**Background**

Hobby beginners aged 14 and up want a small aircraft that they can fly by hand in a living room or garden, with a live picture on a phone. We need a toy quadcopter with a camera. Its users will hit walls, land in grass and fly battery after battery.

**Goals**

- Hover on no more than 12 W from a 3.7 V supply, for 0.13 hours (nearly 8 minutes) on one charge.
- Carry 10 g beyond its own camera.
- Weigh no more than 135 g ready to fly, without that payload.
- Let the user point the camera by hand from level to at least 45° down. It must keep its setting in flight.
- Fly square into a flat wall at 1 m/s without the wall touching the blades.
- With the body held, take 50 N along the axis of any rotor, at its hub.
- Let the user change the battery by hand without tools, and charge it from USB outside the aircraft.
- Let the user clean grass and grit from the drives without taking the aircraft apart.

**Constraints**

- Ready to fly, with everything fitted, it fits within 360 x 360 mm and is no more than 90 mm high.
- It is used in dry weather, indoors and out, at up to 35 °C.
- 200,000 are made a year.
- The maker is a plastics moulder with a toy assembly line. Moulds should open straight, with slides only where a side opening needs one. Assembly is by hand, with screwdrivers and small arbor presses.

**Design reasoning**

**What 12 W allows**

I aim at 105 g. The pieces as sized add up to about 120 g by estimate, so I check the drives at 120 g, and at 130 g with payload.

Hovering power depends mostly on rotor area. At the 135 g limit each rotor lifts 0.33 N. The ideal power, T^1.5 / √(2ρA), is 3.8 W for four 146 mm rotors and 9.2 W for four of 60 mm. Real blades need 1.6 to 2 times that, the smallest the most.

| Choice | Option | Result |
|---|---|---|
| Rotor | 60 mm, on the motor's shaft | about 18 W at the shafts: over 12 W |
| | 146 mm, on the motor's shaft | 3.6 mN·m / 0.72 mN·m/A = 5 A to hover, above the 4.2 A that the motor takes when stalled |
| | **146 mm, geared** | chosen |
| Arm across its seam | lower shell alone | about 21 N by estimate: under 50 N |
| | **upper shell laps under the pod cover** | about 75 N by estimate |
| Guard | full ring round the blades | only 6 mm lies between neighbouring blade tips, for two rims and their flexing |
| | **outboard arc below the blades** | chosen; meant to keep walls off, not fingers |
| Camera | ahead of the battery | only 10 mm of shell there for a 45 mm housing |
| | **under the battery door** | chosen |

The rotor axes form a 152 mm square, which leaves 6 mm between neighbouring blade tips. Diagonal rotors turn alike and neighbours oppositely, so differences in speed give pitch, roll and yaw.

**One gear stage per rotor**

A 7 x 20 mm coreless motor drives 12 teeth into 82 at module 0.3, a ratio of 6.83. Centres are 14.12 mm.

- **Full power:** the rotor takes 5.7 mN·m at 4,400 rpm. With 90% through the mesh, the motor gives 5.7 / (6.83 x 0.9) = 0.93 mN·m. At 1.5 A it needs 2.27 V of back-EMF plus 1.5 x 0.81 = 1.21 V, or 3.5 V of the cell's 3.7 V.
- **Lift:** I estimate 48 g a rotor on a fresh cell, and 37 to 40 g with a hot motor on a half-empty one.
- **Hover:** 48 x (3,500 / 4,400)² = 30 g a rotor, so 3,500 rpm carries 120 g. Each motor takes 0.95 A at about 2.6 V. Four motors and 1.1 W of electronics make 11 W.
- **Blocked rotor:** 4.2 A x 0.72 = 3.0 mN·m puts 1.7 N on a pinion tooth. Over 1.6 mm of face, with a form factor of 0.3, that is 12 MPa. The controller cuts the motors after 0.2 s.

The shaft's 1.46 mm journal runs in two 1.5 mm bronze bushes. Lift pulls the gear's hub against the lower bush; at rest the adapter stands on the upper one, with 0.3 mm of end play. Gear and adapter are pressed home on the floors of blind bores, so the parts set that play without shims.

The gears lie open through the pod's floor, where a brush reaches them.

**Heat in the motor's seat**

A hovering motor loses about 1.1 W. At an estimated 50 K/W its can reaches some 90 °C on a 35 °C day, and about 102 °C with the payload. HIPS softens near 90 °C. The carrier, and the pod cover whose rib keeps the can down, are therefore PC-ABS of a grade that softens at 130 °C. Windows in its sleeve and vents in the hood let air past the can.

**Carrying 50 N across the arm's seam**

Separate pod covers let one small mould serve all four arms, but put a seam 78 mm from the centre. There 50 N at the hub makes 50 x 29.5 mm = 1.5 N·m. Two webs of the upper shell reach under the cover to a cup, and one screw clamps that cup between the lower shell and a boss of the cover. The section then stays closed across the seam.

**Guard and blades**

With the aircraft level, the guard touches a flat wall at least 12 mm before the blade tips would. The blades turn some 20 mm above the rim, so each 10° of forward pitch takes about 4 mm of that. At 130 g and 1 m/s the bump is ½ x 0.13 x 1² = 0.065 J; I estimate that one guard takes 0.1 J, at 13 N, before its rim reaches the blades. If it springs evenly, that is 2 x 0.1 / 13 = 15.4 mm of give, but the wall reaches the tips after 12 mm: 0.1 x (12 / 15.4)² = 0.061 J. Nose first, two guards share the bump, but they touch at the ends of their rims, beyond the outer spokes. Their give there, with the aircraft pitched, must be worked out before release, and the rims' ends and outer spokes stiffened if it is too much.

**Battery, door and camera**

A 600 mAh pouch cell holds 0.6 x 3.7 = 2.2 Wh, or 11 minutes at 12 W. At 25C it gives 15 A, against 6.4 A at full power. With the belly up, its nose goes under a bridge in the bay. Foam just behind the bridge presses on it with 20 x 8 mm x 8 kPa = 1.3 N and tips its tail out when the door opens. The plug then comes out with it, and is parted outside. A USB lead, which isn't in the model yet, is to come in the box with a socket for that plug and charge the cell to 4.2 V at 0.5 A. That takes 0.6 / 0.5 = 1.2 hours, and somewhat longer as the current falls off at the end.

The door swings 90° on a 1.5 mm pin and shuts with a moulded U-spring. Three keels stiffen it and carry the camera. The lens sits in a ball that tilts 60°, held by a squeezed O-ring.

**Pieces and how they are made**

At 200,000 a year all the plastic pieces are injection moulded.

| Pieces | Material | What the process asks |
|---|---|---|
| Upper and lower shell | ABS | parted at the rim, 0.9 mm walls, 1° draft; slides only for the hinge holes; a warning pad-printed on the upper shell's back |
| Pod covers | PC-ABS | 0.8 mm walls, whose filling is to be tested; vents formed by the cavity |
| Camera housing and eye | HIPS | housing split at the eye's axle, so its bearings need no slides |
| Drive carriers | PC-ABS | slides for the windows and the slot in the foot |
| Guards, propellers, skids | PP | bends instead of cracking; partings follow their curves |
| Main gears, adapters | acetal | pressed bores held to −0.04/+0.03 mm |
| Pinions | PA6 | all teeth in one mould half |
| Battery door | ABS | a blade forms the inside of the latch; slides form the hinge hole |
| Lamp lenses | PS, tinted | parted at the flange |
| Rotor shafts | 420 stainless | headed, knurled, hardened; only the journal ground |
| Flight board; foam | FR4; foam | two layers; die-cut |

Motors, bushes, cell, plugs, switch, LEDs, Wi-Fi board, lens module, O-ring, hinge pin and 39 thread-forming screws of 1.4 mm are bought, as the USB charging lead will be.

**Leads**

The motor's pair runs along one side of each hollow arm and the lamp's along the other, to plugs near the flight board's corners. The camera's lead leaves by a socket in the belly and loops past the door's hinge.

**Assembly and service**

1. Build each drive on the bench: bushes, gear and shaft, adapter, motor with pinion, LED.
2. Glue the lenses into the lower shell, snap in the camera socket, and lower in the drives.
3. Screw down the flight board and plug in the leads.
4. Fit the upper shell and pod covers, with screws from below.
5. Fit foam and cell, then the door with its camera, skids, guards and propellers.

Propellers and guards come off with one screw each. A bent shaft means changing the whole drive, with covers and upper shell off.

**Check against the brief**

| Target | Verdict |
|---|---|
| 12 W hover | to be tested, with a thin margin; 11 W worked at 120 g with cold windings, and 3.2 A x 3.7 V = 11.8 W allowed for at the cell |
| 0.13 h | to be tested; at 12 W it uses 1.6 of 2.2 Wh |
| 10 g payload | to be tested; 148 g of lift hot and half-empty against 130 g, a thin margin |
| 135 g | to be weighed; 105 g aimed at, about 120 g by estimate |
| Camera 45° down | met: 60°; its hold in flight to be tested |
| Wall at 1 m/s | not shown; by estimate one guard takes 0.061 J before the wall reaches the tips, against 0.065 J, and less when pitched; the bump shared by two guards is to be worked out, then tested |
| 50 N at a hub | to be tested; about 75 N estimated for the arm, but an upward pull also loads the propeller's screw and the press fits on the shaft, which must still be worked out before release |
| Battery by hand, USB charging outside | by hand met: no tools; USB charging open until a lead for the cell's plug is chosen and added to the parts |
| Drives cleaned without dismantling | met: gears open below |
| 360 x 360 x 90 mm | met: 326 x 326 x 80 mm |
| 35 °C | to be tested, with a thin margin; the PC-ABS of seat and pod cover bears about 110 °C, against 35 + 1.1 x 50 = 90 °C at the can in hover and about 102 °C with the payload, both by estimate. Whether this stiffer-flowing plastic fills the covers' 0.8 mm walls is to be tested too |
| Moulds and assembly | met: slides only at side openings; screws, presses, snaps and glue, with the flight board soldered and the warning printed beforehand |

The blades are open to fingers, as on other hobby quadcopters for ages 14 and up, and can hurt hands and eyes. A warning printed on the upper shell's back, and repeated in the manual, tells users to keep hands, hair and faces clear and to stop the rotors before picking the aircraft up. Before release, a test must show that the blunt PP blades don't cut skin.

Some weak spots stay open. The open gears let grit in as well as out; runs in grass and grit must show whether they need a cover that comes off by hand. A hard crash on a hub can bend its shaft; the load that does so is to be worked out, and the shaft thickened if a common crash reaches it. Tilted fully down, the lens holder is only 2.5 mm above the floor; if the skids give more than that on landing, they must grow, for which 10 mm of height is left.

design.py (build123d, millimetres) builds the pieces and their assembly, and ends with product, the parts list, where each made piece names the folder of its shop programs. Its other words: bodies: what moves as one, the first standing still; joins: how the copies of a body hold; joints: a tree, each at 0 in the pose drawn; after: joints that move first; holds_by: the pair that keeps a setting, or hand, or load; lifted: off the floor for this move; stops: copies that meet at the end of a range; couples: gears, screws, belts and cables; cables: drawn only; order: each copy with the way it comes from, and how far; show: about six seconds of the product at work; limbs: a latch, tab or flap that bends as part of its piece; yearly: how many are made in a year; spec: the ratings, loads, sizes and flows of such a product; turn: leaves its place by turning; drives: what moves each axis; tools: tool points with their payload; balances: it walks, flies, swims or balances; tolerances: datums, sizes and fits that matter, by piece. Part 1 of 2:

FILE: design.py
"""Toy camera quadcopter. The nose points to -y. Heights are measured from the joint of the two shells;
the pieces of an arm are built round its rotor axis, with +x pointing outboard."""

import functools
import math

from build123d import *


# Airframe
ROTOR_PITCH = 152
ARM = ROTOR_PITCH / math.sqrt(2)
RIM = 40  # joint of the shells above the floor
POD_R, POD_SET_IN = 17.5, 1.5
POD = ARM - POD_SET_IN
SEAM, SEAM_GAP = 78, 0.1
WALL, DRAFT, RIB, RIB_DRAFT = 0.9, 1, 0.9, 0.6
CROWN, CROWN_R = 0.3, 22  # the wall thickens toward the middle of the back
COVER_WALL = 0.8  # of the pod covers, and of the camera's housing, whose polystyrene flows more easily
SINK = 0.1  # a section's centre lies this share of its height past the rim, which gives the rim its draft
SKIN_ROWS = [  # along the arm, half width, height and fullness above the rim
    (0, 23.5, 22, 2, 15, 3),
    (14, 23, 21.1, 2, 14.8, 3),
    (29, 20.4, 18.5, 1.9, 13.6, 3),
    (42, 15.5, 15.8, 1.8, 11.2, 2.8),
    (57, 11.5, 13.3, 1.8, 9, 2.6),
    (69, 9.3, 11.7, 1.9, 8, 2.5),
    (SEAM, 8.3, 10.9, 2, 7.6, 2.5),
    (82, 9.1, 10.8, 2.1, 7.5, 2.5),
    (86, 11.6, 11, 2.4, 7.4, 2.6),
    (91, 14.8, 11.5, 3, 7.4, 2.8),
    (97, 16.9, 11.9, 3.6, 7.4, 3),
    (POD, POD_R, 12, 4, 7.4, 3),
]
TAB_STATIONS, TAB_HIGH = (34, 60, 75), 1.5

# Thread-forming screws 1.4 x 5 and 1.4 x 6 and their bosses
SCREW_D, SCREW_LENGTH, COVER_SCREW_LENGTH = 1.4, 5, 6
PILOT, CLEAR, HEAD_ROOM, BOSS, TUBE = 1.1, 1.7, 3, 3, 4.8
FLOOR, SPIGOT, PILOT_DEEP = 1, 0.8, 5.2
POD_SCREWS, EAR_Z = [(-13, 11), (-13, -11)], (-1, 0)  # these clamp the carrier's ears between lower shell and cover
LAP_SCREW, LAP_Z, LAP_TOP = (-25.2, 0), (4, 5), 9  # this clamps the upper shell's lap likewise, and ties the arm across its seam
LAP_WEBS, LAP_ROOT = 1.9, 65
ARM_SCREW, ARM_JOIN = (52 - ARM, 0), 5
ARM_JOINS = [(EAR_Z[0], POD_SCREWS), (LAP_Z[0], [LAP_SCREW]), (ARM_JOIN, [ARM_SCREW])]  # the heights at which the lower shell's screw tubes bear

# Drive: coreless motor 7 x 20 and one spur stage
MODULE, PINION_TEETH, GEAR_TEETH, SHIFT = 0.3, 12, 82, 0.3
RATIO = GEAR_TEETH / PINION_TEETH
MOTOR_X = -MODULE * (PINION_TEETH + GEAR_TEETH) / 2 - 0.02
MOTOR_D, MOTOR_LENGTH, MOTOR_SHAFT, MOTOR_Z, TERMINAL_Y = 7, 20, 1, -1.2, 1.2
PINION_Z, GEAR_Z = (-5.2, -2), (-4.3, -2.7)
SHAFT_D, SHAFT_Z, JOURNAL_D, JOURNAL_Z = 1.6, (-5.2, 24.5), 1.46, (0, 19)
NECK_D, NECK_Z = 1.35, JOURNAL_Z[1] + 0.2  # the shaft's upper end; its knurl stands 1.41 across and passes through the bushes
GEAR_HUB_Z = SHAFT_Z[0] - 0.8
KNURL_BITE = 0.06  # of the knurls into their plastic hubs, on the diameter
PRESS_BAND = (-0.04, 0.03)  # limits of the moulded bores that grip a knurl, a bush or the hinge pin
BUSH_BORE, BUSH_D, BUSH_LENGTH, BUSH_FLANGE, BUSH_LIP = 1.5, 3, 2.5, 4, 0.5
TOWER_D, TOWER_Z, END_PLAY = 4.8, (1, 14), 0.3
DECK, DECK_THICK, SLEEVE_TOP = -2, 1.1, 10
RING_R, RING_Z, RING_SEATS = (12.8, 14), (-3, -0.4), (50, -50)
OPENING_R, SKIRT_Z, FOOT_Z = 14.1, -8.2, -15
LED_AT, LIGHT_X, LIGHT_SIZE, LIGHT_Z = (-40, 0), -41, (13, 5.6), (-10, -5.6)
PIP_D, PIP_HIGH, ARM_PIP, BLADE_PIP = 1.6, 0.3, (-31, 0), (12, -4)  # a pip pairs the clockwise propellers with their arms

# Pod cover
HOOD = [(6, -16.5, 7.2, 0, 6.7), (21.5, -15.8, 5.3, 0, 4.82)]  # height, then centre and radius of the inboard and of the outboard end
HOOD_RAMP, FAIRING_Z, HOOD_EDGE, HOOD_BLEND = (-10.8, -5), 13.8, 1, 1
COLLAR_D, COLLAR_Z = 6.9, 14.6
VENTS = [(134, 14), (-134, 14), (52, 18.8), (-52, 18.8)]  # bearing round the hood, height of the sill
SEAT_Z, SEAT_R, SEAT_CORNER, SEAT_SPLAY = 4.5, 7.6, (3.6, 8.4), 54

# Guard
GUARD_SCREW, GUARD_JOIN, GUARD_PEGS, PEG_D = (10.5, 0), 6.5, [(7.8, 8.5), (7.8, -8.5)], 2
GUARD_CENTRE, GUARD_R, GUARD_SWEEP, SPOKE_ANGLE = -5.5, 90, 88, 30
GUARD_ROOT, GUARD_Z, GUARD_TILT, GUARD_BOSS_Z = 22, 15.3, 8, 11.4
SPOKE_WIDE, SPOKE_FLARE, SPOKE_DEEP = 2.3, 4, (4.8, 2.6)  # depth at the foot and at the rim
BAND_WIDE, BAND_DEEP, LEDGE = 1.6, (5, 3), (3.4, 1.4)  # the rim: a band, deepest in the middle, with a ledge inside it between the spokes

# Propeller
PROP_R, HUB_D, HUB_Z, SLEEVE_D, SLEEVE_Z = 73, 10, (36, 40), 5.3, 15.2
ADAPTER_D, ADAPTER_Z, ADAPTER_FLAT, FLAT_Z = 3.8, (TOWER_Z[1] + BUSH_LIP, 32.8), 1.35, 25
PROP_SCREW_Z = 34.1
BLADE_ROWS = [  # radius, leading edge y and z, trailing edge y and z, thickness
    (2, 4.4, 38.9, -16.4, 26.5, 1),
    (15, 4.2, 39, -16.4, 28, 0.85),
    (44, 3.7, 39.2, -14.1, 33.8, 0.85),
    (PROP_R + 1, 3.2, 39.2, -11.8, 37.4, 0.85),
]
BLADE_CAMBER, BLADE_EDGE = 0.06, 0.85
ROTORS = {  # bearing of the arm, hand seen from above (1 anticlockwise), bearing of the blades
    "front left": (225, 1, 12),
    "front right": (315, -1, 14),
    "rear right": (45, 1, 12),
    "rear left": (135, -1, -26),
}

# Battery bay and door
CELL, CELL_Y, CELL_Z = (25.5, 43, 8.5), -2, -15.6  # pouch 852540 with its protection board
BAY_HALF, BAY_Y, BAY_Z, ROOF_WINDOW_Y = 13.5, (-24, 29.2), (-16.5, -5.7), (-7, 9)
BRIDGE_Y, CELL_STOP = (BAY_Y[0], -20), CELL_Y + CELL[1] / 2 + 0.2  # the bay takes packs up to 43.5 long
FOAM, FOAM_Y = (20, 8, 2), -12  # open-cell polyurethane of 8 kPa, squeezed by 30%: 1.3 N, which tips the cell's tail out when the door opens
HINGE_Y, HINGE_Z, HINGE_PIN, KNUCKLE, LUG = -27.6, -14.7, 1.5, 10, 2.8
KNUCKLE_R, HEEL = 1.85, 2.7
DOOR_Z, KEEL_Z, KEEL_WIDE = (-17.5, -16.6), -21, (1.6, 1.1)  # the keels taper from the hinge to the latch
LATCH_WIDE, LATCH_WALL, LATCH_Y, LATCH_TOP, LATCH_SWING = 10, 1.4, (23.4, 28.1), -6.6, 5.8
CATCH_Y, CATCH_Z, BARB = 28.4, -15.3, 0.6
SKID_X, SKID_Y, SKID_Z, SKID_SECTION = 25, 31, -12.8, (4, 2.2)

# Electrics
BOARD, BOARD_Z, BOARD_HOLE, BOARD_PITCH = (40, 38, 0.8), -3.4, CLEAR, 30.8
BOARD_SCREWS = [(x * BOARD_PITCH / 2, y * BOARD_PITCH / 2) for x in (-1, 1) for y in (-1, 1)]
MOTOR_PORT, LAMP_PORT, SIDE_PORT = (16.2, 8.8), (9.6, 16.2), 16.8  # sockets on the flight board, mirrored to each arm and side
MOTOR_SOCKET, MOTOR_PLUG, MOTOR_PITCH = (5.8, 5.1, 3.2), (4.8, 5.6, 12.8), 2.54  # KK 254
LEAD_SOCKET, VIDEO_SOCKET, PLUG_OUT = (3.2, 4.3, 4.2), (3.2, 6.8, 4.2), 2  # PicoBlade
SUPPLY_PADS, AERIAL_PAD = [(0, 16.4), (0, 11.8)], (4, -16.8)
SWITCH, SWITCH_TRAVEL, SWITCH_HANDLE = (3.6, 8.6, 3.5), 2, 10
SWITCH_AT = (17.4, 0, BOARD_Z - SWITCH[2])  # soldered under the flight board
CAMERA_SOCKET_AT, CAMERA_SOCKET, HOOK_WIDE, HOOK_BARB = (-21.5, -8, -12), (3.6, 7.8, 6), 2.6, 0.35
POWER_SOCKET_AT, POWER_SOCKET, POWER_PLUG_OUT = (-9.4, 22.4, -6), (6, 3.6, 7), 5.5  # BT2.0 on a flying lead, stowed behind the cell

# Camera
EYE_D, EYE_Y, EYE_Z, EYE_TILT = 12, -15.5, KEEL_Z - 7.2, 60
SNOUT_D, SNOUT_LENGTH, STUB_D, STUB_END, FRICTION_X = 6, 9, 3, 9, 7.7
SENSOR = (6.5, 3.5)
CAMERA_HALF, CAMERA_R, CAMERA_END = 10.5, KEEL_Z - EYE_Z, 22.5
CAMERA_MOUNTS, CAMERA_MOUNT_Z = [(0, -2), (0, 12)], KEEL_Z - SPIGOT
CAMERA_SCREWS = [(5.5, -8.1), (-5.5, -8.1), (0, 19.3)]
WIFI, WIFI_Y, WIFI_SCREWS = (17, 22, 0.8), 5.7, [(-6.3, -3), (6.3, 14.4)]
RIBBON_PORT, WIFI_PORT, AERIAL_PORT = (1, -3.6), (-5.5, 4), (5, 10)
LEAD_Y, LEAD_Z = WIFI_PORT[1], EYE_Z - 2.1


# Sketches and features that several pieces share

def discs(d, *centres):
    with BuildSketch() as sketch:
        with Locations(*(centres or [(0, 0)])):
            Circle(d / 2)
    return sketch.sketch


def panel(x0, x1, y0, y1, corner=0):
    with BuildSketch() as sketch:
        with Locations(((x0 + x1) / 2, (y0 + y1) / 2)):
            Rectangle(x1 - x0, y1 - y0)
        if corner:
            fillet(sketch.vertices(), corner)
    return sketch.sketch


def around(at, size, more=0.0):
    """The plan of a part of that size at that place, with a margin."""
    return panel(at[0] - size[0] / 2 - more, at[0] + size[0] / 2 + more, at[1] - size[1] / 2 - more, at[1] + size[1] / 2 + more)


def outline(plane, *points):
    with BuildSketch(plane) as sketch:
        with BuildLine():
            Polyline(*points, close=True)
        make_face()
    return sketch.sketch


def egg(z, x0, r0, x1, r1):
    """Two circles on the x axis and their common tangents."""
    cos = (r0 - r1) / (x1 - x0)
    sin = math.sqrt(1 - cos * cos)
    a, b, c, d = ((x + r * cos, way * r * sin) for x, r, way in ((x0, r0, 1), (x0, r0, -1), (x1, r1, -1), (x1, r1, 1)))
    with BuildSketch(Plane.XY.offset(z)) as sketch:
        with BuildLine():
            ThreePointArc(a, (x0 - r0, 0), b)
            Line(b, c)
            ThreePointArc(c, (x1 + r1, 0), d)
            Line(d, a)
        make_face()
    return sketch.sketch


def drafted(sketch, z0, z1, angle=DRAFT):
    """The sketch extruded from z0 up or down to z1, narrowing by the draft."""
    with BuildPart() as feature:
        extrude(sketch, abs(z1 - z0), dir=(0, 0, 1), taper=angle)
        if z1 < z0:
            mirror(about=Plane.XY, mode=Mode.REPLACE)
    return feature.part.moved(Location((0, 0, z0)))


def turned(points, *centres):
    """A half section of (radius, z) points revolved about an upright axis at each centre."""
    with BuildPart() as one:
        revolve(outline(Plane.XZ, *points), Axis.Z)
    return [one.part.moved(Location((*at, 0))) for at in centres or [(0, 0)]]


def lean(height, angle=DRAFT):
    return abs(height) * math.tan(math.radians(angle))


def posts(d, tip, root, *centres, angle=DRAFT):
    """Bosses or cored holes that are d across at the tip and widen by the draft to the root."""
    return turned([(0, tip), (d / 2, tip), (d / 2 + lean(root - tip, angle), root), (0, root)], *centres)


def holes(d, mouth, end, *centres, lead=0.2):
    """Straight holes with a lead-in at the mouth."""
    way = math.copysign(lead, end - mouth)
    return turned([(0, mouth), (d / 2 + lead, mouth), (d / 2, mouth + way), (d / 2, end), (0, end)], *centres)


def counterbores(join, mouth, *centres):
    """Clearance hole and room for the head of a screw that clamps a floor against the height join."""
    way = math.copysign(1, mouth - join)
    seat = join + way * FLOOR
    return turned([(0, join - way * 0.01), (CLEAR / 2, join - way * 0.01), (CLEAR / 2, seat), (HEAD_ROOM / 2, seat), (HEAD_ROOM / 2 + lean(mouth - seat), mouth), (0, mouth)], *centres)


# The skin of the shells

def between(rows, s):
    """The sizes at s, on curves that pass through the rows and never overshoot them."""
    k = max(i for i, row in enumerate(rows[:-1]) if row[0] <= s)
    step = rows[k + 1][0] - rows[k][0]
    t = min((s - rows[k][0]) / step, 1)

    def slope(i, j):
        if i in (0, len(rows) - 1):
            return 0
        p, q = ((b[j] - a[j]) / (b[0] - a[0]) for a, b in (rows[i - 1:i + 1], rows[i:i + 2]))
        return 2 * p * q / (p + q) if p * q > 0 else 0

    return [rows[k][j] + (rows[k + 1][j] - rows[k][j]) * t * t * (3 - 2 * t) + step * t * (1 - t) * ((1 - t) * slope(k, j) - t * slope(k + 1, j)) for j in range(1, len(rows[0]))]


def skin_height(u, v, side):
    """Height of the upper (1) or lower (-1) skin, u along one pair of arms and v along the other; the arms blend at the waist."""
    s = (u**4 + v**4) ** 0.25 + 1e-9
    half, *sizes = between(SKIN_ROWS, s)
    high, full = sizes[:2] if side > 0 else sizes[2:]
    return side * high * (math.sqrt(max(SINK**2 + (1 + 2 * SINK) * (1 - abs(u * v / s / half) ** full), 0)) - SINK)


@functools.cache
def rim_point(station):
    """Where the section at that station meets the rim. Sections fan from the waist round to square across the neck."""
    sweep = math.cos(math.pi / 2 * min(station / SEAM, 1)) ** 2
    inside, outside = 0, 30
    for _ in range(40):
        v = (inside + outside) / 2
        inside, outside = (v, outside) if skin_height(station + sweep * v, v, 1) > 0 else (inside, v)
    return Vector(station + sweep * v, v, 0)


def skin_section(station, side, inset):
    """The curve from the arm's ridge down to the rim, inset below the skin."""
    ridge, steps, last = Vector(station, 0, 0), 10, math.acos(SINK)

    def point(k):
        u, v, _ = ridge + (rim_point(station) - ridge) * (math.sin(last * k / steps) / math.sin(last))
        fall = [(skin_height(u - a, v - b, side) - skin_height(u + a, v + b, side)) / 2e-4 for a, b in ((1e-4, 0), (0, 1e-4))]
        more = CROWN * math.cos(math.pi / 2 * min(math.hypot(u, v) / CROWN_R, 1) ** 2) ** 2 if inset and side > 0 else 0
        place = Vector(u, v, skin_height(u, v, side)) - Vector(*fall, 1).normalized() * (side * (inset + more))
        return Vector(POD if station == POD else place.X, place.Y, place.Z)

    points, ways = [point(k) for k in range(steps + 1)], [(point(k + 0.01) - point(k - 0.01)) * 50 for k in (0, steps)]
    points[-1] -= ways[1] * (points[-1].Z / ways[1].Z)
    return Edge.make_spline(points, ways, parameters=list(range(steps + 1)), scale=False)


@functools.cache
def skin(side, inset=0.0):
    """Half of the body as one solid, arms along x and y: a lofted flank, its mirror image and the revolved end of the pod, four times."""
    sections = [skin_section(POD * (k / 36), side, inset) for k in range(37)]
    flank = Shell.make_loft([Wire([section]) for section in sections]).face()
    arm = [flank, flank.mirror(Plane.XZ), Face.revolve(sections[-1], -180, Axis((POD, 0, 0), (0, 0, 1)))]
    faces = [face.rotate(Axis.Z, 90 * k) for k in range(4) for face in arm]
    rim = [edge for edge in Shell(faces).edges() if abs(edge.position_at(0.5).Z) < 1e-3 and edge.length > 1]
    return Solid(Shell([*faces, Face(Wire(rim))])).fix()


def pod_skin(inset=0.0):
    return skin(1, inset).moved(Location((-ARM, 0, 0)))


def on_each_arm():
    return PolarLocations(ARM, 4, start_angle=45)


def tab_places():
    """Places on the rim of one arm, x pointing into the shell."""
    places = [Location(rim_point(0) - Vector(ARM, 0, 0), (0, 0, 225))]
    for way in (1, -1):
        places.append(Location((-POD_SET_IN, way * POD_R, 0), (0, 0, -90 * way)))
        for station in TAB_STATIONS:
            at, along = rim_point(station), rim_point(station + 0.1) - rim_point(station - 0.1)
            places.append(Location((at.X - ARM, way * at.Y, 0), (0, 0, way * (math.degrees(math.atan2(along.Y, along.X)) - 90))))
    return places


# Shells

def lap():
    """Two webs reach from the upper shell under the pod cover, and end in a cup for the cover's boss."""
    seam, x, low = SEAM - SEAM_GAP / 2 - ARM, LAP_SCREW[0], LAP_Z[0]
    root, edge = (skin_height(station, LAP_WEBS, 1) - WALL / 2 for station in (LAP_ROOT, SEAM))
    with BuildPart() as part:
        extrude(outline(Plane.XZ, (x, low + 0.2), (seam - 1, low + 0.2), (LAP_ROOT - ARM, root - 1.2), (LAP_ROOT - ARM, root), (seam, edge), (seam, LAP_TOP), (x, LAP_TOP)), 3, both=True)
        add([drafted(panel(-50, 0, y - 0.5, y + 0.5), 12, 0, RIB_DRAFT) for y in (LAP_WEBS, -LAP_WEBS)], mode=Mode.INTERSECT)
        add(posts(TUBE + 0.2, low, LAP_TOP, LAP_SCREW))
        add(turned([(0, low), (CLEAR / 2, low), (CLEAR / 2, LAP_Z[1]), (BOSS / 2 + 0.1, LAP_Z[1]), (BOSS / 2 + 0.17, LAP_TOP - 0.3), (BOSS / 2 + 0.4, LAP_TOP), (0, LAP_TOP)], LAP_SCREW), mode=Mode.SUBTRACT)
    return part.part


def make_upper_shell():
    end, x = SEAM - SEAM_GAP / 2, ARM_SCREW[0]
    with BuildPart() as gusset:  # braces the boss, which takes the pull of the lap
        extrude(outline(Plane.XZ, (x, ARM_JOIN + 1), (x + 8, 13), (x + 8, 20), (x, 20)), 1, both=True)
        add(drafted(panel(x, x + 9, -0.6, 0.6), 20, ARM_JOIN, RIB_DRAFT), mode=Mode.INTERSECT)
    with BuildPart() as room:
        add(skin(1, WALL), rotation=(0, 0, 45))
        with on_each_arm():
            add(posts(BOSS, ARM_JOIN, 20, ARM_SCREW), mode=Mode.SUBTRACT)
        with on_each_arm():
            add(gusset.part, mode=Mode.SUBTRACT)
    with BuildPart() as shell:
        add(skin(1), rotation=(0, 0, 45))
        Box(2 * end, 2 * end, 60, rotation=(0, 0, 45), mode=Mode.INTERSECT)
        add(room.part, mode=Mode.SUBTRACT)
        with on_each_arm():
            add(lap())
        with on_each_arm():
            add(holes(PILOT, ARM_JOIN, skin_height(ARM + x, 0, 1) - WALL - 0.1, ARM_SCREW), mode=Mode.SUBTRACT)
    return shell.part


def guard_seat(more=0.0):
    """The plan of the guard's foot: round the fairing, into a lobe for each peg, and out over the pod's edge."""
    far = Vector(SEAT_CORNER) + Vector(20, 0).rotate(Axis.Z, SEAT_SPLAY)
    start = (Vector(SEAT_CORNER).normalized() * SEAT_R).rotate(Axis.Z, -math.degrees(math.acos(SEAT_R / math.hypot(*SEAT_CORNER))))
    with BuildSketch() as sketch:
        with BuildLine():
            ThreePointArc((start.X, -start.Y), (SEAT_R, 0), start)
            Polyline(start, SEAT_CORNER, far, (25, far.Y), (25, -far.Y), (far.X, -far.Y), (SEAT_CORNER[0], -SEAT_CORNER[1]), (start.X, -start.Y))
        make_face()
        fillet(sketch.vertices().group_by(Axis.X)[0], 2.6)
        if more:
            offset(amount=more, kind=Kind.INTERSECTION)
    return sketch.sketch


def hood(inset=0.0):
    """Stands over the motor, and ramps down to a low fairing round the rotor shaft."""
    top, low, (x0, x1) = HOOD[1][0] - inset, FAIRING_Z - inset, (x - inset / 2 for x in HOOD_RAMP)
    with BuildPart() as body:
        loft([egg(z, a, ra - inset, b, rb - inset) for z, a, ra, b, rb in HOOD], ruled=True)
        with BuildSketch(Plane.XZ) as side:
            add(outline(Plane.XY, (-30, 0), (10, 0), (10, low), (x1, low), (x0, top - 0.1), (-30, top - 0.1)))
            fillet(side.vertices().filter_by_position(Axis.X, x0 - 0.1, x1 + 0.1), 2)
        extrude(amount=10, both=True, mode=Mode.INTERSECT)
        if not inset:
            crown = body.faces().filter_by(lambda face: face.normal_at().Z > 0.5)
            fillet([edge for face in crown for edge in face.edges() if abs(edge.tangent_at(0.5).Y) < 0.999 or edge.geom_type != GeomType.LINE], HOOD_EDGE)
    return body.part


def vents():
    return [Location((HOOD[1][1], 0, 0), (0, 0, bearing)) * drafted(panel(4.1, 9, -1.3, 1.3, 0.6), HOOD[1][0] + 1, sill, 1.5) for bearing, sill in VENTS]


def make_pod_cover():
    with BuildPart() as room:
        add(pod_skin(COVER_WALL))
        add(hood(COVER_WALL))
        add(drafted(guard_seat(COVER_WALL + 0.3), 16, SEAT_Z - WALL), mode=Mode.SUBTRACT)
        add(posts(BOSS, EAR_Z[1], 16, *POD_SCREWS) + posts(BOSS, LAP_Z[1], 16, LAP_SCREW) + posts(BOSS, SEAT_Z - 3, SEAT_Z, GUARD_SCREW), mode=Mode.SUBTRACT)
        add(drafted(panel(GUARD_SCREW[0], POD_R, -0.4, 0.4), SEAT_Z, SEAT_Z - 2.8), mode=Mode.SUBTRACT)  # ties the guard's boss to the wall
        # A rib between the lead bosses of the motor's end cap keeps the can down and from turning
        add(drafted(panel(MOTOR_X - 2.8, MOTOR_X + 2.8, -0.45, 0.45), HOOD[1][0], MOTOR_Z + MOTOR_LENGTH + 0.1), mode=Mode.SUBTRACT)
    with BuildPart() as cover:
        add(pod_skin())
        split(bisect_by=Plane.YZ.offset(SEAM + SEAM_GAP / 2 - ARM))
        add(hood())
        fillet(cover.edges(Select.NEW), HOOD_BLEND)
        add(drafted(guard_seat(0.25), 16, SEAT_Z), mode=Mode.SUBTRACT)
        add(room.part, mode=Mode.SUBTRACT)
        add(posts(BOSS, GUARD_JOIN, SEAT_Z, GUARD_SCREW) + posts(COLLAR_D, COLLAR_Z, FAIRING_Z - 0.2, angle=5))
        add(vents(), mode=Mode.SUBTRACT)
        add(holes(TOWER_D + 0.1, FAIRING_Z - COVER_WALL, 15, lead=0.3), mode=Mode.SUBTRACT)
        add(holes(PILOT, EAR_Z[1], 7.7, *POD_SCREWS) + holes(PILOT, LAP_Z[1], LAP_TOP + 0.7, LAP_SCREW) + holes(PILOT, GUARD_JOIN, 0, GUARD_SCREW), mode=Mode.SUBTRACT)
        add(holes(PEG_D + 0.2, SEAT_Z, 0, *GUARD_PEGS), mode=Mode.SUBTRACT)
    return cover.part


def light_plan(more=0.0):
    with BuildSketch() as sketch:
        with Locations((LIGHT_X, 0)):
            SlotOverall(LIGHT_SIZE[0] + 2 * more, LIGHT_SIZE[1] + 2 * more)
    return sketch.sketch


def gear_opening(more=0.0):
    return egg(0, MOTOR_X, 4 + more, 0, OPENING_R + more)


def bay_plan(more=0.0):
    return panel(-BAY_HALF - more, BAY_HALF + more, BAY_Y[0] - more, BAY_Y[1] + more, 1 + more)


def bridge_window():
    return drafted(bay_plan(0.22) & panel(-20, 20, BRIDGE_Y[0] - 1, BRIDGE_Y[1] + 0.3), BAY_Z[1] + 1.5, BAY_Z[0] + WALL)


def roof_window(more=0.0):
    """Lets air from the door's vents up past the cell to the flight board."""
    return panel(1.5 - BAY_HALF - more, BAY_HALF - 1.5 + more, ROOF_WINDOW_Y[0] - more, ROOF_WINDOW_Y[1] + more, 2)


def catch_window():
    return drafted(panel(-LATCH_WIDE / 2 - 0.4, LATCH_WIDE / 2 + 0.4, CATCH_Y - 2, BAY_Y[1] + 0.1), BAY_Z[1] + 1.5, CATCH_Z)


def hook_windows():
    """Under the barbs that hold the camera's socket."""
    (x, y, z), (_, long, high) = CAMERA_SOCKET_AT, CAMERA_SOCKET
    return [drafted(around((x, y + way * (long / 2 - 0.7)), (HOOK_WIDE + 0.2, 1.6)), z + high + 0.05, z - 4, 0) for way in (1, -1)]


def socket_seat():
    """A ledge takes the pull on the camera's socket, and two snap hooks the push of its plug."""
    (x, y, z), (wide, long, high) = CAMERA_SOCKET_AT, CAMERA_SOCKET
    face, barb, top = long / 2 + 0.1, long / 2 - HOOK_BARB, high + 0.05
    with BuildPart() as seat:
        extrude(outline(Plane.YZ, (face, 0), (face + WALL + 0.1, 0), (face + WALL - 0.1, top + 1.5), (face + 0.2, top + 1.5), (barb, top + 0.3), (barb, top), (face, top)), HOOK_WIDE, both=True)
        add(drafted(around((0, 0), (HOOK_WIDE, 20)), 0, 10, RIB_DRAFT), mode=Mode.INTERSECT)
        mirror(about=Plane.XZ)
        add([drafted(around((0, 0), (wide, long), WALL + 0.25), -4, 0.3), drafted(around((0, 0), (wide + 2 * WALL + 0.3, long - 2.4)), 0, 2.8)])
        add(drafted(around((0, 0), (wide, long), 0.1), 0, 4, 0), mode=Mode.SUBTRACT)
    return seat.part.moved(Location((x, y, z)))


def hinge_bore(d, x0, x1):
    with BuildPart() as bore:
        with BuildSketch(Plane.YZ.offset(x0)):
            with Locations((HINGE_Y, HINGE_Z)):
                Circle(d / 2)
        extrude(amount=x1 - x0)
    return bore.part


def make_lower_shell():
    skid_screws = [(x * SKID_X, y * SKID_Y) for x in (-1, 1) for y in (-1, 1)]
    with BuildPart() as ring_seat:
        add(drafted(panel(RING_R[0], 20, -0.55, 0.55), -9, 1, RIB_DRAFT))
        extrude(outline(Plane.XZ, (0, RING_Z[0]), (OPENING_R, RING_Z[0]), (OPENING_R + 0.05, -0.6), (OPENING_R + 0.8, 1.1), (0, 1.1)), 1, both=True, mode=Mode.SUBTRACT)
    with BuildPart() as arm_inside:
        for join, centres in ARM_JOINS:
            add(posts(TUBE, min(join, 0), -16, *centres))
        add(drafted(light_plan(WALL + 0.15), -13, LIGHT_Z[1]))
        with Locations(*(Rot(0, 0, bearing) for bearing in RING_SEATS)):
            add(ring_seat.part)
        with Locations(*tab_places()):
            add(drafted(panel(-1, 2.4, -0.55, 0.55), -9, 1, RIB_DRAFT))
    with BuildPart() as middle:  # the bay's walls, posts for the board and the skids, the seat of the camera's socket
        add(drafted(bay_plan(WALL) & panel(-20, 20, BRIDGE_Y[1], 40), BAY_Z[0], BAY_Z[1] + WALL))
        add(drafted(bay_plan(WALL + 0.25) & panel(-20, 20, -40, BRIDGE_Y[1] + 0.6), BAY_Z[0], CELL_Z + CELL[2] * 0.6))
        add(posts(BOSS + 0.2, BOARD_Z, -16, *BOARD_SCREWS) + posts(BOSS, SKID_Z + PILOT_DEEP + WALL, -16, *skid_screws))
        add(socket_seat())
    with BuildPart() as bay:  # the cell's nose goes under a bridge and its tail swings in before a ramp; a ledge takes the door's latch
        add(drafted(bay_plan(), *BAY_Z))
        add(drafted(panel(-20, 20, BRIDGE_Y[0] - 1, BRIDGE_Y[1]), BAY_Z[0], BAY_Z[0] + WALL, 0), mode=Mode.SUBTRACT)
        add(drafted(panel(-LATCH_WIDE / 2 - 0.2, LATCH_WIDE / 2 + 0.2, CATCH_Y, 35), BAY_Z[0], CATCH_Z, 0), mode=Mode.SUBTRACT)
        extrude(outline(Plane.YZ, (CELL_STOP - 0.3, BAY_Z[1]), (CELL_STOP + 1.1, BAY_Z[1]), (CELL_STOP + 1, BAY_Z[1] - 2.2), (CELL_STOP + 0.4, BAY_Z[1] - 2.2)), 5, both=True, mode=Mode.SUBTRACT)
        add([bridge_window(), catch_window()])
    openings = [drafted(around(CAMERA_SOCKET_AT, CAMERA_SOCKET, 0.1), CAMERA_SOCKET_AT[2], CAMERA_SOCKET_AT[2] + 4, 0), drafted(around(CAMERA_SOCKET_AT, CAMERA_SOCKET, -0.3), CAMERA_SOCKET_AT[2], -16, 0),
                drafted(around(SWITCH_AT, (2, 2 + SWITCH_TRAVEL)), SWITCH_AT[2], -16, 0), drafted(around(POWER_SOCKET_AT, POWER_SOCKET, 0.6), BAY_Z[1] - 0.5, BAY_Z[1] + 1.5, 0),
                drafted(roof_window(), BAY_Z[1] - 0.5, BAY_Z[1] + 1.5, 0), *hook_windows()]
    pilots = holes(PILOT, BOARD_Z, BOARD_Z - PILOT_DEEP - 1, *BOARD_SCREWS) + holes(PILOT, SKID_Z, SKID_Z + PILOT_DEEP, *skid_screws) + [hinge_bore(HINGE_PIN - 0.01, -KNUCKLE, KNUCKLE)]
    arm_holes = [bore for join, centres in ARM_JOINS for bore in counterbores(join, -16, *centres)] + [drafted(light_plan(), -4, -14, 0)]
    with BuildPart() as above:  # screw tubes and locating tabs that stand above the rim
        add([tube for top, at in ((LAP_Z[0], LAP_SCREW), (ARM_JOIN + SPIGOT, ARM_SCREW)) for tube in posts(TUBE - 2 * lean(top), top, 0, at)])
        add(holes(BOSS + 0.3, ARM_JOIN + SPIGOT, ARM_JOIN, ARM_SCREW, lead=0.15), mode=Mode.SUBTRACT)
        with Locations(*tab_places()):
            add(drafted(panel(WALL + 0.2, 2.25, -0.42, 0.42), 0, TAB_HIGH, 7))
    with BuildPart() as room:
        add(skin(-1, WALL), rotation=(0, 0, 45))
        with on_each_arm():
            add(drafted(gear_opening(lean(SKIRT_Z + 2.5)), -2.5, SKIRT_Z - 0.5))
        with on_each_arm():
            add(arm_inside.part, mode=Mode.SUBTRACT)
        add(middle.part, mode=Mode.SUBTRACT)
    with BuildPart() as lug:
        with BuildSketch(Plane.YZ):
            with Locations((HINGE_Y, HINGE_Z)):
                Circle(HINGE_Z - BAY_Z[0] - 0.05)
            add(outline(Plane.XY, (HINGE_Y - 1.75, HINGE_Z), (HINGE_Y, HINGE_Z), (HINGE_Y, BAY_Z[0] + 0.05), (BAY_Y[0] - 0.5, BAY_Z[0] + 0.05), (BAY_Y[0] - 0.5, -5), (HINGE_Y - 1.95, -5)))
        extrude(amount=KNUCKLE)
        add(drafted(panel(KNUCKLE / 2, KNUCKLE / 2 + LUG + 0.4, -40, 0), -4, -18), mode=Mode.INTERSECT)
        mirror(about=Plane.YZ)
    with BuildPart() as shell:
        add(skin(-1), rotation=(0, 0, 45))
        with on_each_arm():
            add(drafted(gear_opening(WALL + 0.15), -1.5, SKIRT_Z))
        add(drafted(bay_plan(WALL + lean(13)), BAY_Z[0] + 13, BAY_Z[0]))
        add(posts(5.6, SKID_Z, -5, *skid_screws))
        add(lug.part)
        with Locations(*(Rot(0, 0, bearing) * Pos(ARM, 0, 0) for bearing, hand, _ in ROTORS.values() if hand < 0)):
            add(posts(PIP_D, skin_height(ARM + ARM_PIP[0], 0, -1) - PIP_HIGH, -7, ARM_PIP, angle=10))
        add(drafted(panel(-KNUCKLE / 2 - 1, KNUCKLE / 2 + 1, HINGE_Y + KNUCKLE_R - 0.05, BAY_Y[0]), -6, BAY_Z[0]))  # stop of the open door
        add(room.part, mode=Mode.SUBTRACT)
        with on_each_arm():
            add(above.part)
        add([place * bore for place in on_each_arm() for bore in arm_holes] + [bay.part] + openings + pilots, mode=Mode.SUBTRACT)
    return shell.part


def make_light_lens():
    low, high = LIGHT_Z
    with BuildPart() as room:
        add(drafted(light_plan(-0.95), high + 0.8, low + 0.8, 1))
        fillet(room.edges().group_by(Axis.Z)[0], 1.5)
    with BuildPart() as lens:
        add(drafted(light_plan(-0.1), high, low, 1))
        fillet(lens.edges().group_by(Axis.Z)[0], 2.3)
        add(drafted(light_plan(0.7), high, high + 0.8, 0))
        add(room.part, mode=Mode.SUBTRACT)
    return lens.part


def skid_path():
    thick = SKID_SECTION[1]
    top, bottom = SKID_Z - 0.2 - thick / 2, thick / 2 - RIM
    with BuildLine(Plane.YZ) as path:
        FilletPolyline((1 - SKID_Y, top), (4 - SKID_Y, top), (8 - SKID_Y, bottom), (SKID_Y - 8, bottom), (SKID_Y - 4, top), (SKID_Y - 1, top), radius=(2.2, 5, 5, 2.2))
    return path.wire()


def make_skid():
    path, ends = skid_path(), [(0, SKID_Y), (0, -SKID_Y)]
    with BuildPart() as skid:
        with BuildSketch(Plane(path @ 0, x_dir=(0, 0, 1), z_dir=path % 0)):
            Ellipse(SKID_SECTION[1] / 2, SKID_SECTION[0] / 2)
        sweep(path=path)
        add(drafted(discs(5.6, *ends), SKID_Z, SKID_Z - 2.6, 0))
        add(counterbores(SKID_Z, SKID_Z - 2.7, *ends), mode=Mode.SUBTRACT)
    return skid.part


# Rotor drive

def sleeve_window(way):
    with BuildPart() as window:
        with BuildSketch(Plane.XZ.offset(-way * 2.6)):
            with Locations((MOTOR_X, 4.5)):
                RectangleRounded(4, 7, 0.6)
        extrude(amount=-way * 60)
    return window.part


def foot_slot():
    with BuildPart() as slot:
        with BuildSketch(Plane.YZ.offset(RING_R[0] - 0.3)):
            with Locations((0, FOOT_Z + 5.5)):
                SlotOverall(8, 3, rotation=90)
        extrude(amount=60)
    return slot.part


def on_each_ear():
    return Locations(*(Rot(0, 0, math.degrees(math.atan2(y, x))) for x, y in POD_SCREWS))


def ear_plan(more=0.0):
    reach = math.hypot(*POD_SCREWS[0])
    return panel(RING_R[0] + 0.4, reach, -2 - more, 2 + more) + discs(TUBE + 0.1 + 2 * more, (reach, 0))


def ear():
    """Lies on a screw tube of the lower shell; its collar locates the cover's boss."""
    at, (low, high) = (math.hypot(*POD_SCREWS[0]), 0), EAR_Z
    with BuildPart() as part:
        add([drafted(ear_plan(), low, high, 0), drafted(discs(TUBE + 0.1, at), high, high + SPIGOT, 0)])
        add(holes(BOSS + 0.2, high + SPIGOT, high, at, lead=0.15) + holes(CLEAR, low, high, at, lead=0.05), mode=Mode.SUBTRACT)
    return part.part


def make_carrier():
    inner, outer = RING_R
    low, high = TOWER_Z
    motor, bore = (MOTOR_X, 0), MOTOR_D + 0.2
    with BuildPart() as web:  # its shoulder lies under the pod cover
        shoulder = FAIRING_Z - COVER_WALL - 0.1
        extrude(outline(Plane.XZ, (1.8, DECK), (inner + 0.4, DECK), (inner + 0.4, RING_Z[1] - 0.2), (6, RING_Z[1] - 0.2), (3.3, 4), (3, shoulder), (1.8, shoulder)), 1, both=True)
        add(drafted(panel(0, 20, -0.65, 0.65), DECK, high, RIB_DRAFT), mode=Mode.INTERSECT)
    with BuildPart() as foot:
        revolve(outline(Plane.XZ, (inner + 0.01, RING_Z[0]), (outer - 0.01, RING_Z[0]), (outer - 0.13, FOOT_Z - 1), (inner + 0.13, FOOT_Z - 1)), Axis.Z)
        with BuildSketch(Plane.YZ) as blade:
            add(outline(Plane.XY, (-4.5, 0), (-2.8, FOOT_Z), (2.8, FOOT_Z), (4.5, 0)))
            fillet(blade.vertices().group_by(Axis.Y)[0], 2.6)
        extrude(amount=20, mode=Mode.INTERSECT)
        add(foot_slot(), mode=Mode.SUBTRACT)
    with BuildPart() as carrier:
        add(turned([(inner + 0.01, RING_Z[0]), (outer - 0.01, RING_Z[0]), (outer, DECK), (outer, EAR_Z[0]), (outer - 0.01, RING_Z[1]), (inner + 0.01, RING_Z[1]), (inner, EAR_Z[0]), (inner, DECK)]))
        add(foot.part)
        add(posts(TOWER_D - 0.1, high, low))
        with PolarLocations(0, 3, start_angle=-90, angular_range=270):
            add(web.part)
        add(posts(bore + 2.05, SLEEVE_TOP, DECK, motor, angle=RIB_DRAFT))
        add(drafted(panel(MOTOR_X, -1.6, -0.65, 0.65), DECK, SLEEVE_TOP - 6, RIB_DRAFT))
        with on_each_ear():
            add(ear())
        # Tongue: its eye goes over the tube of the lap's screw, and its end holds the arm's lamp
        add(drafted(panel(LED_AT[0], MOTOR_X, -1.1, 1.1) + discs(TUBE + 2.3, LAP_SCREW), DECK, DECK + DECK_THICK, 0))
        add(drafted(discs(5, LED_AT), DECK - 0.4, DECK + DECK_THICK, 0))
        add(holes(3.1, DECK + DECK_THICK, -5, LED_AT) + holes(TUBE + 0.3, DECK, 0, LAP_SCREW), mode=Mode.SUBTRACT)
        # Room for the gear's hub, seats for the bushes
        add(turned([(0, DECK), (4, DECK), (2.6, low), (0, low)]), mode=Mode.SUBTRACT)
        add(holes(BUSH_D - 0.04, low, low + BUSH_LENGTH + 0.3) + holes(BUSH_D - 0.04, high, high - BUSH_LENGTH - 0.3), mode=Mode.SUBTRACT)
        add(posts(2.3, low + 1, high - 1), mode=Mode.SUBTRACT)
        # Motor seat: four straight crush ribs grip the can
        add(posts(bore, MOTOR_Z, SLEEVE_TOP, motor, angle=RIB_DRAFT) + [drafted(discs(5.6, motor), MOTOR_Z, RING_Z[0] - 1, 0), drafted(discs(7, motor), DECK, RING_Z[0] - 1, 0)], mode=Mode.SUBTRACT)
        with Locations(motor), PolarLocations(MOTOR_D / 2 - 0.045 + 0.5, 4, start_angle=45):
            add(turned([(0, MOTOR_Z), (0.5, MOTOR_Z), (0.5, SLEEVE_TOP - 1.5), (0.1, SLEEVE_TOP - 0.3), (0, SLEEVE_TOP - 0.3)]))
        add([sleeve_window(1), sleeve_window(-1)], mode=Mode.SUBTRACT)
    return carrier.part


def spur(teeth, shift):
    """Involute teeth of 20 degrees, thinned by 0.03 for backlash; one tooth points along x."""
    pitch, pressure = MODULE * teeth / 2, math.radians(20)
    base, root, tip = pitch * math.cos(pressure), pitch + MODULE * (shift - 1.25), pitch + MODULE * (shift + 1)
    thick = MODULE * (math.pi / 2 + 2 * shift * math.tan(pressure)) - 0.03

    def flank(r, way, k):
        roll = math.acos(min(base / r, 1))
        angle = 2 * math.pi * k / teeth + way * (thick / 2 / pitch + math.tan(pressure) - pressure - math.tan(roll) + roll)
        return r * math.cos(angle), r * math.sin(angle)

    radii = (root, (max(base, root) + tip) / 2, tip)
    edges = []
    for k in range(teeth):
        edges += [Edge.make_three_point_arc(*(flank(r, -1, k) for r in radii)), Edge.make_line(flank(tip, -1, k), flank(tip, 1, k)),
                  Edge.make_three_point_arc(*(flank(r, 1, k) for r in radii[::-1])), Edge.make_line(flank(root, 1, k), flank(root, -1, k + 1))]
    return Face(Wire(edges))


def make_main_gear():
    low, high = GEAR_Z
    middle, top = (low + high) / 2, TOWER_Z[0] - BUSH_LIP - END_PLAY
    with BuildPart() as gear:
        add(drafted(spur(GEAR_TEETH, -SHIFT), low, high, 0))
        add(drafted(discs(22.2), high, middle + 0.4, 10) + drafted(discs(22.2), low, middle - 0.4, 10), mode=Mode.SUBTRACT)
        with PolarLocations(0, 5):
            add(drafted(egg(0, 4.1, 1.6, 7.3, 3.6), low, high, 0), mode=Mode.SUBTRACT)
        add(posts(3.6, top, middle) + posts(3.6, GEAR_HUB_Z, middle))
        add(holes(SHAFT_D - KNURL_BITE, top, SHAFT_Z[0]), mode=Mode.SUBTRACT)  # blind: the shaft is pressed home on its floor
    return gear.part


def make_pinion():
    """Pressed on with a flat anvil until it is flush with the end of the motor's shaft."""
    with BuildPart() as pinion:
        add(drafted(spur(PINION_TEETH, SHIFT), *PINION_Z, 0))
        add(holes(MOTOR_SHAFT - 0.01, PINION_Z[1], PINION_Z[0]), mode=Mode.SUBTRACT)
    return pinion.part


def make_rotor_shaft():
    """Both ends are knurled, and only the journal between them is ground. The knurls are drawn plain"""
    r, journal, neck, (low, high) = SHAFT_D / 2, JOURNAL_D / 2, NECK_D / 2, SHAFT_Z
    with BuildPart() as shaft:
        revolve(outline(Plane.XZ, (0, low), (r - 0.25, low), (r, low + 0.4), (r, JOURNAL_Z[0]), (journal, JOURNAL_Z[0]), (journal, JOURNAL_Z[1]), (neck, NECK_Z),
                        (neck, high - 0.3), (neck - 0.15, high), (0, high)), Axis.Z)
    return shaft.part


def keyed_stem(play):
    """The adapter's stem with its driving flat; with play, the socket in the propeller."""
    low, high = ADAPTER_Z
    with BuildPart() as stem:
        add(posts(ADAPTER_D - 2 * lean(high - low, RIB_DRAFT) + 2 * play, high, low, angle=RIB_DRAFT))
        flat = ADAPTER_FLAT + play
        extrude(outline(Plane.XZ, (flat, high), (flat + lean(high - FLAT_Z, RIB_DRAFT), FLAT_Z + 0.5), (3, FLAT_Z - 1), (3, high)), 3, both=True, mode=Mode.SUBTRACT)
    return stem.part


def make_adapter():
    low, high = ADAPTER_Z
    with BuildPart() as adapter:
        add(keyed_stem(0))
        chamfer(adapter.edges().group_by(Axis.Z)[-1], 0.2)
        # The journal centres it and the knurl drives it. Pressed home on the floor of its bore, it leaves the end play
        add(holes(JOURNAL_D - 0.02, low, NECK_Z) + holes(NECK_D - KNURL_BITE, NECK_Z, SHAFT_Z[1], lead=0.05), mode=Mode.SUBTRACT)
        add(holes(PILOT, high, high - PILOT_DEEP), mode=Mode.SUBTRACT)
    return adapter.part


# Propeller and guard

def camber_line(row, over, lift=0.0, edge_lift=0.0):
    """Three points of a blade's section, which runs on by over past both edges and lies lift above the camber line."""
    x, y0, z0, y1, z1, _ = row
    chord = math.hypot(y0 - y1, z0 - z1)
    steep, t = chord / (y0 - y1), over / (y0 - y1)
    return [Vector(x, y0 + (y1 - y0) * f, z0 + (z1 - z0) * f + steep * (4 * BLADE_CAMBER * chord * f * (1 - f) + up)) for f, up in ((-t, edge_lift), (0.5, lift), (1 + t, edge_lift))]


def blade_section(row):
    back, face = (camber_line(row, 0.5, way * row[5] / 2, way * BLADE_EDGE / 2) for way in (1, -1))
    return Face(Wire([Edge.make_three_point_arc(*back), Edge.make_line(back[2], face[2]), Edge.make_three_point_arc(*face[::-1]), Edge.make_line(face[0], back[0])]))


@functools.cache
def make_propeller_ccw():
    root, elbow, _, tip = BLADE_ROWS
    with BuildSketch() as plan:
        add(outline(Plane.XY, (root[0] + 0.2, root[1] - 0.1), (root[0] + 0.2, -2.8), (3.4, -2.8), (elbow[0], elbow[3]), (PROP_R, tip[3]), (PROP_R, tip[1])))
        fillet(plan.vertices().group_by(Axis.X)[-1].sort_by(Axis.Y)[0], 3.5)
        fillet(plan.vertices().group_by(Axis.X)[-1].sort_by(Axis.Y)[-1], 2)
        fillet(plan.vertices().sort_by(Axis.Y)[0], 4)
    with BuildPart() as blade:
        loft([blade_section(row) for row in BLADE_ROWS])
        extrude(plan.sketch, 50, dir=(0, 0, 1), mode=Mode.INTERSECT)
    low, top = HUB_Z
    r, sleeve = HUB_D / 2, SLEEVE_D / 2
    with BuildPart() as propeller:
        revolve(outline(Plane.XZ, (0, SLEEVE_Z), (sleeve, SLEEVE_Z), (sleeve + 0.2, low - 3.5), (r, low), (r - 0.1, top - 0.3), (r - 0.3, top), (0, top)), Axis.Z)
        with PolarLocations(0, 2):
            add(blade.part)
        add(turned([(2.85, top), (2.95, low - 0.2), (3.85, low - 0.2), (3.95, top)]), mode=Mode.SUBTRACT)
        add(posts(3.7, PROP_SCREW_Z, top) + holes(CLEAR, PROP_SCREW_Z, ADAPTER_Z[1] - 1, lead=0.05), mode=Mode.SUBTRACT)
        add(keyed_stem(0.04), mode=Mode.SUBTRACT)
    return propeller.part


def blade_pip():
    x, y = BLADE_PIP
    row = (x, *between(BLADE_ROWS, x))
    z = Edge.make_three_point_arc(*camber_line(row, 0)).position_at((row[1] - y) / (row[1] - row[3])).Z
    with BuildPart() as pip:
        with Locations((x, y, z - row[5] / 2 - PIP_HIGH + PIP_D / 2 - 0.25)):
            Sphere(PIP_D / 2)
    return pip.part


def make_propeller_cw():
    with BuildPart() as propeller:
        add(make_propeller_ccw())
        with PolarLocations(0, 2):
            add(blade_pip())
        mirror(about=Plane.XZ, mode=Mode.REPLACE)
    return propeller.part


def guard_height(r, bearing):
    """The spokes leave the foot level and curve up to the rim, which lies in a tilted plane."""
    root = SEAT_Z + 0.2
    end = GUARD_Z + GUARD_R * (1 - math.cos(math.radians(bearing))) * math.tan(math.radians(GUARD_TILT))
    return root + (end - root) * (max(r - GUARD_ROOT, 0) / (GUARD_R - GUARD_ROOT)) ** 1.7


def bar_section(r, bearing, across, wide, above, below):
    """An oval on the guard's middle surface, square to a spoke (across = 90) or to the rim (0)."""
    centre = Vector(GUARD_CENTRE, 0, guard_height(r, bearing)) + Vector(r, 0).rotate(Axis.Z, bearing)
    side = Vector(wide / 2, 0).rotate(Axis.Z, bearing + across)
    turns = [k * math.pi / 6 for k in range(12)]
    points = [centre + side * math.sin(t) - Vector(0, 0, math.cos(t) * (below if math.cos(t) > 0 else above)) for t in turns]
    return Face(Wire([Edge.make_spline(points, periodic=True, parameters=list(range(13)))]))


def spoke(bearing, root, flare):
    """Deep at the foot, where a push on the rim bends it most; root: its width there, flare: its width at the rim.
    The three take 13 N and 0.1 J, a bump at 1.3 m/s, before the rim reaches the blades."""
    sections = []
    for k in range(11):
        t = k / 10
        deep = SPOKE_DEEP[0] + (SPOKE_DEEP[1] - SPOKE_DEEP[0]) * t**1.5
        below = 1 + (deep / 2 - 1) * min(t / 0.3, 1)
        sections.append(bar_section(17 + (GUARD_R - 17) * t, bearing, 90, SPOKE_WIDE + (root - SPOKE_WIDE) * (1 - t) ** 4 + (flare - SPOKE_WIDE) * t**8, deep - below, below))
    with BuildPart() as part:
        loft(sections)
        add(drafted(discs(2 * POD_R - 0.5, (-POD_SET_IN, 0)), SEAT_Z, 0, 0), mode=Mode.SUBTRACT)  # clears the pod cover
    return part.part

def make_guard():
    half = GUARD_SWEEP / 2
    with BuildPart() as room:
        add(pod_skin(1))
        add(drafted(guard_seat(-1), SEAT_Z - 1, 16), mode=Mode.INTERSECT)
        add(posts(TUBE - 0.2, GUARD_JOIN, 16, GUARD_SCREW) + posts(PEG_D, SEAT_Z, 16, *GUARD_PEGS), mode=Mode.SUBTRACT)
    with BuildPart() as rim:
        loft([bar_section(GUARD_R, half * k / 5, 0, BAND_WIDE, *[(BAND_DEEP[0] + (BAND_DEEP[1] - BAND_DEEP[0]) * (k / 5) ** 2) / 2] * 2) for k in range(-5, 6)])
        fillet([edge for face in rim.faces().filter_by(GeomType.PLANE) for edge in face.edges()], 0.25)
        widths = [(k, LEDGE[0] - 1.2 * (k / 4) ** 2) for k in range(-4, 5)]
        loft([bar_section(GUARD_R + 0.4 - wide / 2, SPOKE_ANGLE * k / 4, 0, wide, *[LEDGE[1] / 2] * 2) for k, wide in widths])
    with BuildPart() as guard:
        add(pod_skin())
        add(drafted(guard_seat(-0.1), SEAT_Z, 16), mode=Mode.INTERSECT)
        add(posts(TUBE - 0.1, GUARD_BOSS_Z, GUARD_JOIN + 2, GUARD_SCREW))
        add([spoke(0, 3.4, SPOKE_WIDE), spoke(SPOKE_ANGLE, SPOKE_WIDE, SPOKE_FLARE), spoke(-SPOKE_ANGLE, SPOKE_WIDE, SPOKE_FLARE)])
        add(rim.part)
        add(room.part, mode=Mode.SUBTRACT)
        add(turned([(0, SEAT_Z - 2), (PEG_D / 2 - 0.3, SEAT_Z - 2), (PEG_D / 2, SEAT_Z - 1.6), (PEG_D / 2, SEAT_Z), (0, SEAT_Z)], *GUARD_PEGS))
        add(counterbores(GUARD_JOIN, 14, GUARD_SCREW), mode=Mode.SUBTRACT)
        for x, y in GUARD_PEGS:  # a shallow eye over each peg
            add(posts(PEG_D + 0.2, skin_height(POD, math.hypot(x + POD_SET_IN, y), 1) - 0.5, 14, (x, y)), mode=Mode.SUBTRACT)
    return guard.part


# Battery door and camera

def latch_section():
    """A U-spring: up from the door, over, and down past the barb to the finger tab."""
    y0, y1 = LATCH_Y
    low, t = DOOR_Z[0], LATCH_WALL
    with BuildSketch(Plane.YZ) as section:
        add(outline(Plane.XY, (y0, low), (y0 + 0.12, LATCH_TOP), (y1 - 0.12, LATCH_TOP), (y1 - 0.05, CATCH_Z + 5), (CATCH_Y + BARB, CATCH_Z + 0.6), (CATCH_Y + BARB, CATCH_Z + 0.1),
                    (y1, CATCH_Z + 0.1), (y1 - 0.05, low - 1.5), (y1 - t, low - 1.5), (y1 - t - 0.12, LATCH_TOP - t), (y0 + t + 0.12, LATCH_TOP - t), (y0 + t + 0.02, low)))
        fillet(section.vertices().group_by(Axis.Y)[-1], 2.1)
        fillet(section.vertices().filter_by(lambda corner: abs(corner.Y - LATCH_TOP + t) < 0.01), 0.7)
    return section.sketch


def make_battery_door():
    (low, high), (root, tip) = DOOR_Z, KEEL_WIDE
    heel, back, top, tail = HINGE_Y - HEEL, HINGE_Y + KNUCKLE_R, HINGE_Z + KNUCKLE_R, LATCH_Y[0] + 0.5
    with BuildPart() as knuckle:  # its heel meets the stop when the door is open
        with BuildSketch(Plane.YZ) as section:
            add(outline(Plane.XY, (heel - 0.08, low), (BAY_Y[0], low), (BAY_Y[0], high), (back, high), (back - 0.06, top), (heel, top)))
            fillet(section.vertices().group_by(Axis.Y)[-1].sort_by(Axis.X)[-1], KNUCKLE_R)
        extrude(amount=KNUCKLE, both=True)
        add(drafted(panel(-KNUCKLE / 2, KNUCKLE / 2, -40, 0), low, -10), mode=Mode.INTERSECT)
    with BuildPart() as keel:  # three of them carry a finger's force from the latch to the knuckle, and the camera lies on them
        extrude(outline(Plane.YZ, (heel, low), (HINGE_Y + 1, KEEL_Z), (CAMERA_MOUNTS[1][1] + 3, KEEL_Z), (tail, low - 1.2), (tail, low)), root, both=True)
        add(drafted(outline(Plane.XY, (-root / 2, heel - 1), (root / 2, heel - 1), (tip / 2, 0), (tip / 2, tail + 1), (-tip / 2, tail + 1), (-tip / 2, 0)), low, KEEL_Z - 1), mode=Mode.INTERSECT)
    with BuildPart() as rib:  # stiffens the door's tail on each side of the latch
        extrude(outline(Plane.YZ, (tail - 10, low), (tail - 3, low - 1.6), (tail + 1, low - 1.6), (BAY_Y[1] + 0.5, low)), tip / 2, both=True)
    with BuildPart() as latch:
        extrude(latch_section(), LATCH_WIDE, both=True)
        add(drafted(panel(-LATCH_WIDE / 2, LATCH_WIDE / 2, 20, 35), low - 2, 0), mode=Mode.INTERSECT)
    with BuildPart() as door:
        add(drafted(bay_plan(WALL), low, high, 0))
        add(drafted(panel(-LATCH_WIDE / 2 - 1, LATCH_WIDE / 2 + 1, tail, 35), low, high, 0), mode=Mode.SUBTRACT)
        add([knuckle.part, latch.part])
        with GridLocations((KNUCKLE - root) / 2 - 0.1, 1, 3, 1):
            add(keel.part)
        with GridLocations(LATCH_WIDE + 3.4, 1, 2, 1):
            add(rib.part)
        with GridLocations(21, 14, 2, 3):  # air for the cell
            add(drafted(panel(-1.8, 1.8, -5.8, 5.8, 1.7), low, high, 0), mode=Mode.SUBTRACT)
        with Locations((0, 9)), GridLocations(12, 1, 2, 1):  # the cell's rear end rests on these
            add(drafted(panel(-RIB / 2, RIB / 2, -5, 5), high, CELL_Z, 0))
        add(posts(BOSS, CAMERA_MOUNT_Z, low, *CAMERA_MOUNTS))
        add(holes(PILOT, CAMERA_MOUNT_Z, low + 0.2, *CAMERA_MOUNTS) + [hinge_bore(HINGE_PIN + 0.2, -KNUCKLE, KNUCKLE)], mode=Mode.SUBTRACT)
    return door.part


def camera_body(way, inset):
    """Upper (1) or lower (-1) half of the camera's housing, with a round nose about the eye."""
    r, end, half = CAMERA_R - inset, CAMERA_END - inset, CAMERA_HALF - inset
    with BuildPart() as body:
        with BuildSketch(Plane.YZ) as side:
            add(outline(Plane.XY, (EYE_Y - r, EYE_Z), (end, EYE_Z), (end - 0.3, EYE_Z + way * r), (EYE_Y - r + 0.15, EYE_Z + way * r)))
            nose, tail = side.vertices().group_by(Axis.Y)[-1 if way > 0 else 0].sort_by(Axis.X)
            fillet(nose, r - 0.6)
            fillet(side.vertices().sort_by_distance(tail)[0], 2.5 - inset)
        extrude(amount=half + 1, both=True)
        add(drafted(panel(-half, half, -40, 40), EYE_Z, EYE_Z + way * 10, 1), mode=Mode.INTERSECT)
        fillet([edge for edge in body.edges() if abs(edge.center().X) > half - 1 and abs(edge.center().Z - EYE_Z) > 0.01], 2 - inset)
    return body.part


def eye_window():
    """The way of the lens, from level to its full tilt; its ends are the stops."""
    r, down = SNOUT_D / 2 + 0.03, Vector(-12, 0).rotate(Axis.Z, EYE_TILT)
    side, centre = Vector(0, -r).rotate(Axis.Z, EYE_TILT), Vector(EYE_Y, EYE_Z)
    with BuildPart() as window:
        extrude(outline(Plane.YZ, centre + (0, r), centre + (-12, r), centre + (-12, -12), centre + down + side, centre + side), r + 0.3, both=True)
    return window.part


def camera_half(way, bosses):
    """What both halves share: the wall, the bearings of the eye, the groove of its friction ring and the window."""
    axle = Plane((0, EYE_Y, EYE_Z), x_dir=(0, 1, 0), z_dir=(1, 0, 0))
    cheek = EYE_D / 2 + 0.1
    with BuildPart() as room:
        add(camera_body(way, COVER_WALL))
        add([drafted(panel(x0, x1, EYE_Y - 3.3, EYE_Y + 3.3), EYE_Z + way * 9, EYE_Z) for x0, x1 in ((cheek - 0.1, 12), (-cheek - RIB - 0.3, 0.1 - cheek))], mode=Mode.SUBTRACT)
        add(drafted(panel(-1.4, 1.4, CAMERA_SCREWS[2][1], CAMERA_END + 1), EYE_Z + way * 9, EYE_Z), mode=Mode.SUBTRACT)
        add(bosses, mode=Mode.SUBTRACT)
    with BuildPart() as half:
        add(camera_body(way, 0))
        add(room.part, mode=Mode.SUBTRACT)
        with Locations(axle):
            Cylinder(STUB_D / 2 + 0.1, 2 * STUB_END + 0.5, mode=Mode.SUBTRACT)
        with Locations(axle.offset(FRICTION_X)):  # O-ring 3 x 1, squeezed by 20%
            Cylinder(STUB_D / 2 + 0.8, 1.3, mode=Mode.SUBTRACT)
        add(drafted(panel(cheek + WALL, CAMERA_HALF - 1.3, EYE_Y - 2.3, EYE_Y + 2.3, 0.5), EYE_Z + way * 8, EYE_Z + way * 3.3), mode=Mode.SUBTRACT)  # cores out the groove's block
        add(eye_window(), mode=Mode.SUBTRACT)
    return half.part


def make_camera_top():
    cups = posts(TUBE + 0.3, CAMERA_MOUNT_Z - FLOOR, KEEL_Z, *CAMERA_MOUNTS)
    with BuildPart() as top:
        add(camera_half(1, cups + posts(BOSS, EYE_Z, KEEL_Z, *CAMERA_SCREWS, *WIFI_SCREWS)))
        add(posts(BOSS + 0.2, CAMERA_MOUNT_Z, KEEL_Z + 0.5, *CAMERA_MOUNTS), mode=Mode.SUBTRACT)
        add(holes(CLEAR, CAMERA_MOUNT_Z, EYE_Z, *CAMERA_MOUNTS, lead=0.05) + holes(PILOT, EYE_Z, EYE_Z + PILOT_DEEP, *CAMERA_SCREWS, *WIFI_SCREWS), mode=Mode.SUBTRACT)
    return top.part


def camera_notches():
    """For the lead and for the aerial."""
    return [drafted(panel(-12, -9, LEAD_Y - 0.7, LEAD_Y + 0.7), EYE_Z, EYE_Z - 2.8, 2), drafted(panel(4.3, 5.7, CAMERA_END - 2, CAMERA_END + 2), EYE_Z, EYE_Z - 2.6, 2)]


def make_camera_bottom():
    low = EYE_Z - CAMERA_R
    with BuildPart() as bottom:
        add(camera_half(-1, posts(TUBE, EYE_Z, low - 1, *CAMERA_SCREWS)))
        add(counterbores(EYE_Z, low - 1, *CAMERA_SCREWS), mode=Mode.SUBTRACT)
        with Locations((0, WIFI_Y)), GridLocations(1, 3, 1, 5):  # vents
            add(drafted(panel(-5, 5, -0.6, 0.6, 0.5), low - 1, low + 2, 0), mode=Mode.SUBTRACT)
        add(camera_notches(), mode=Mode.SUBTRACT)
    return bottom.part
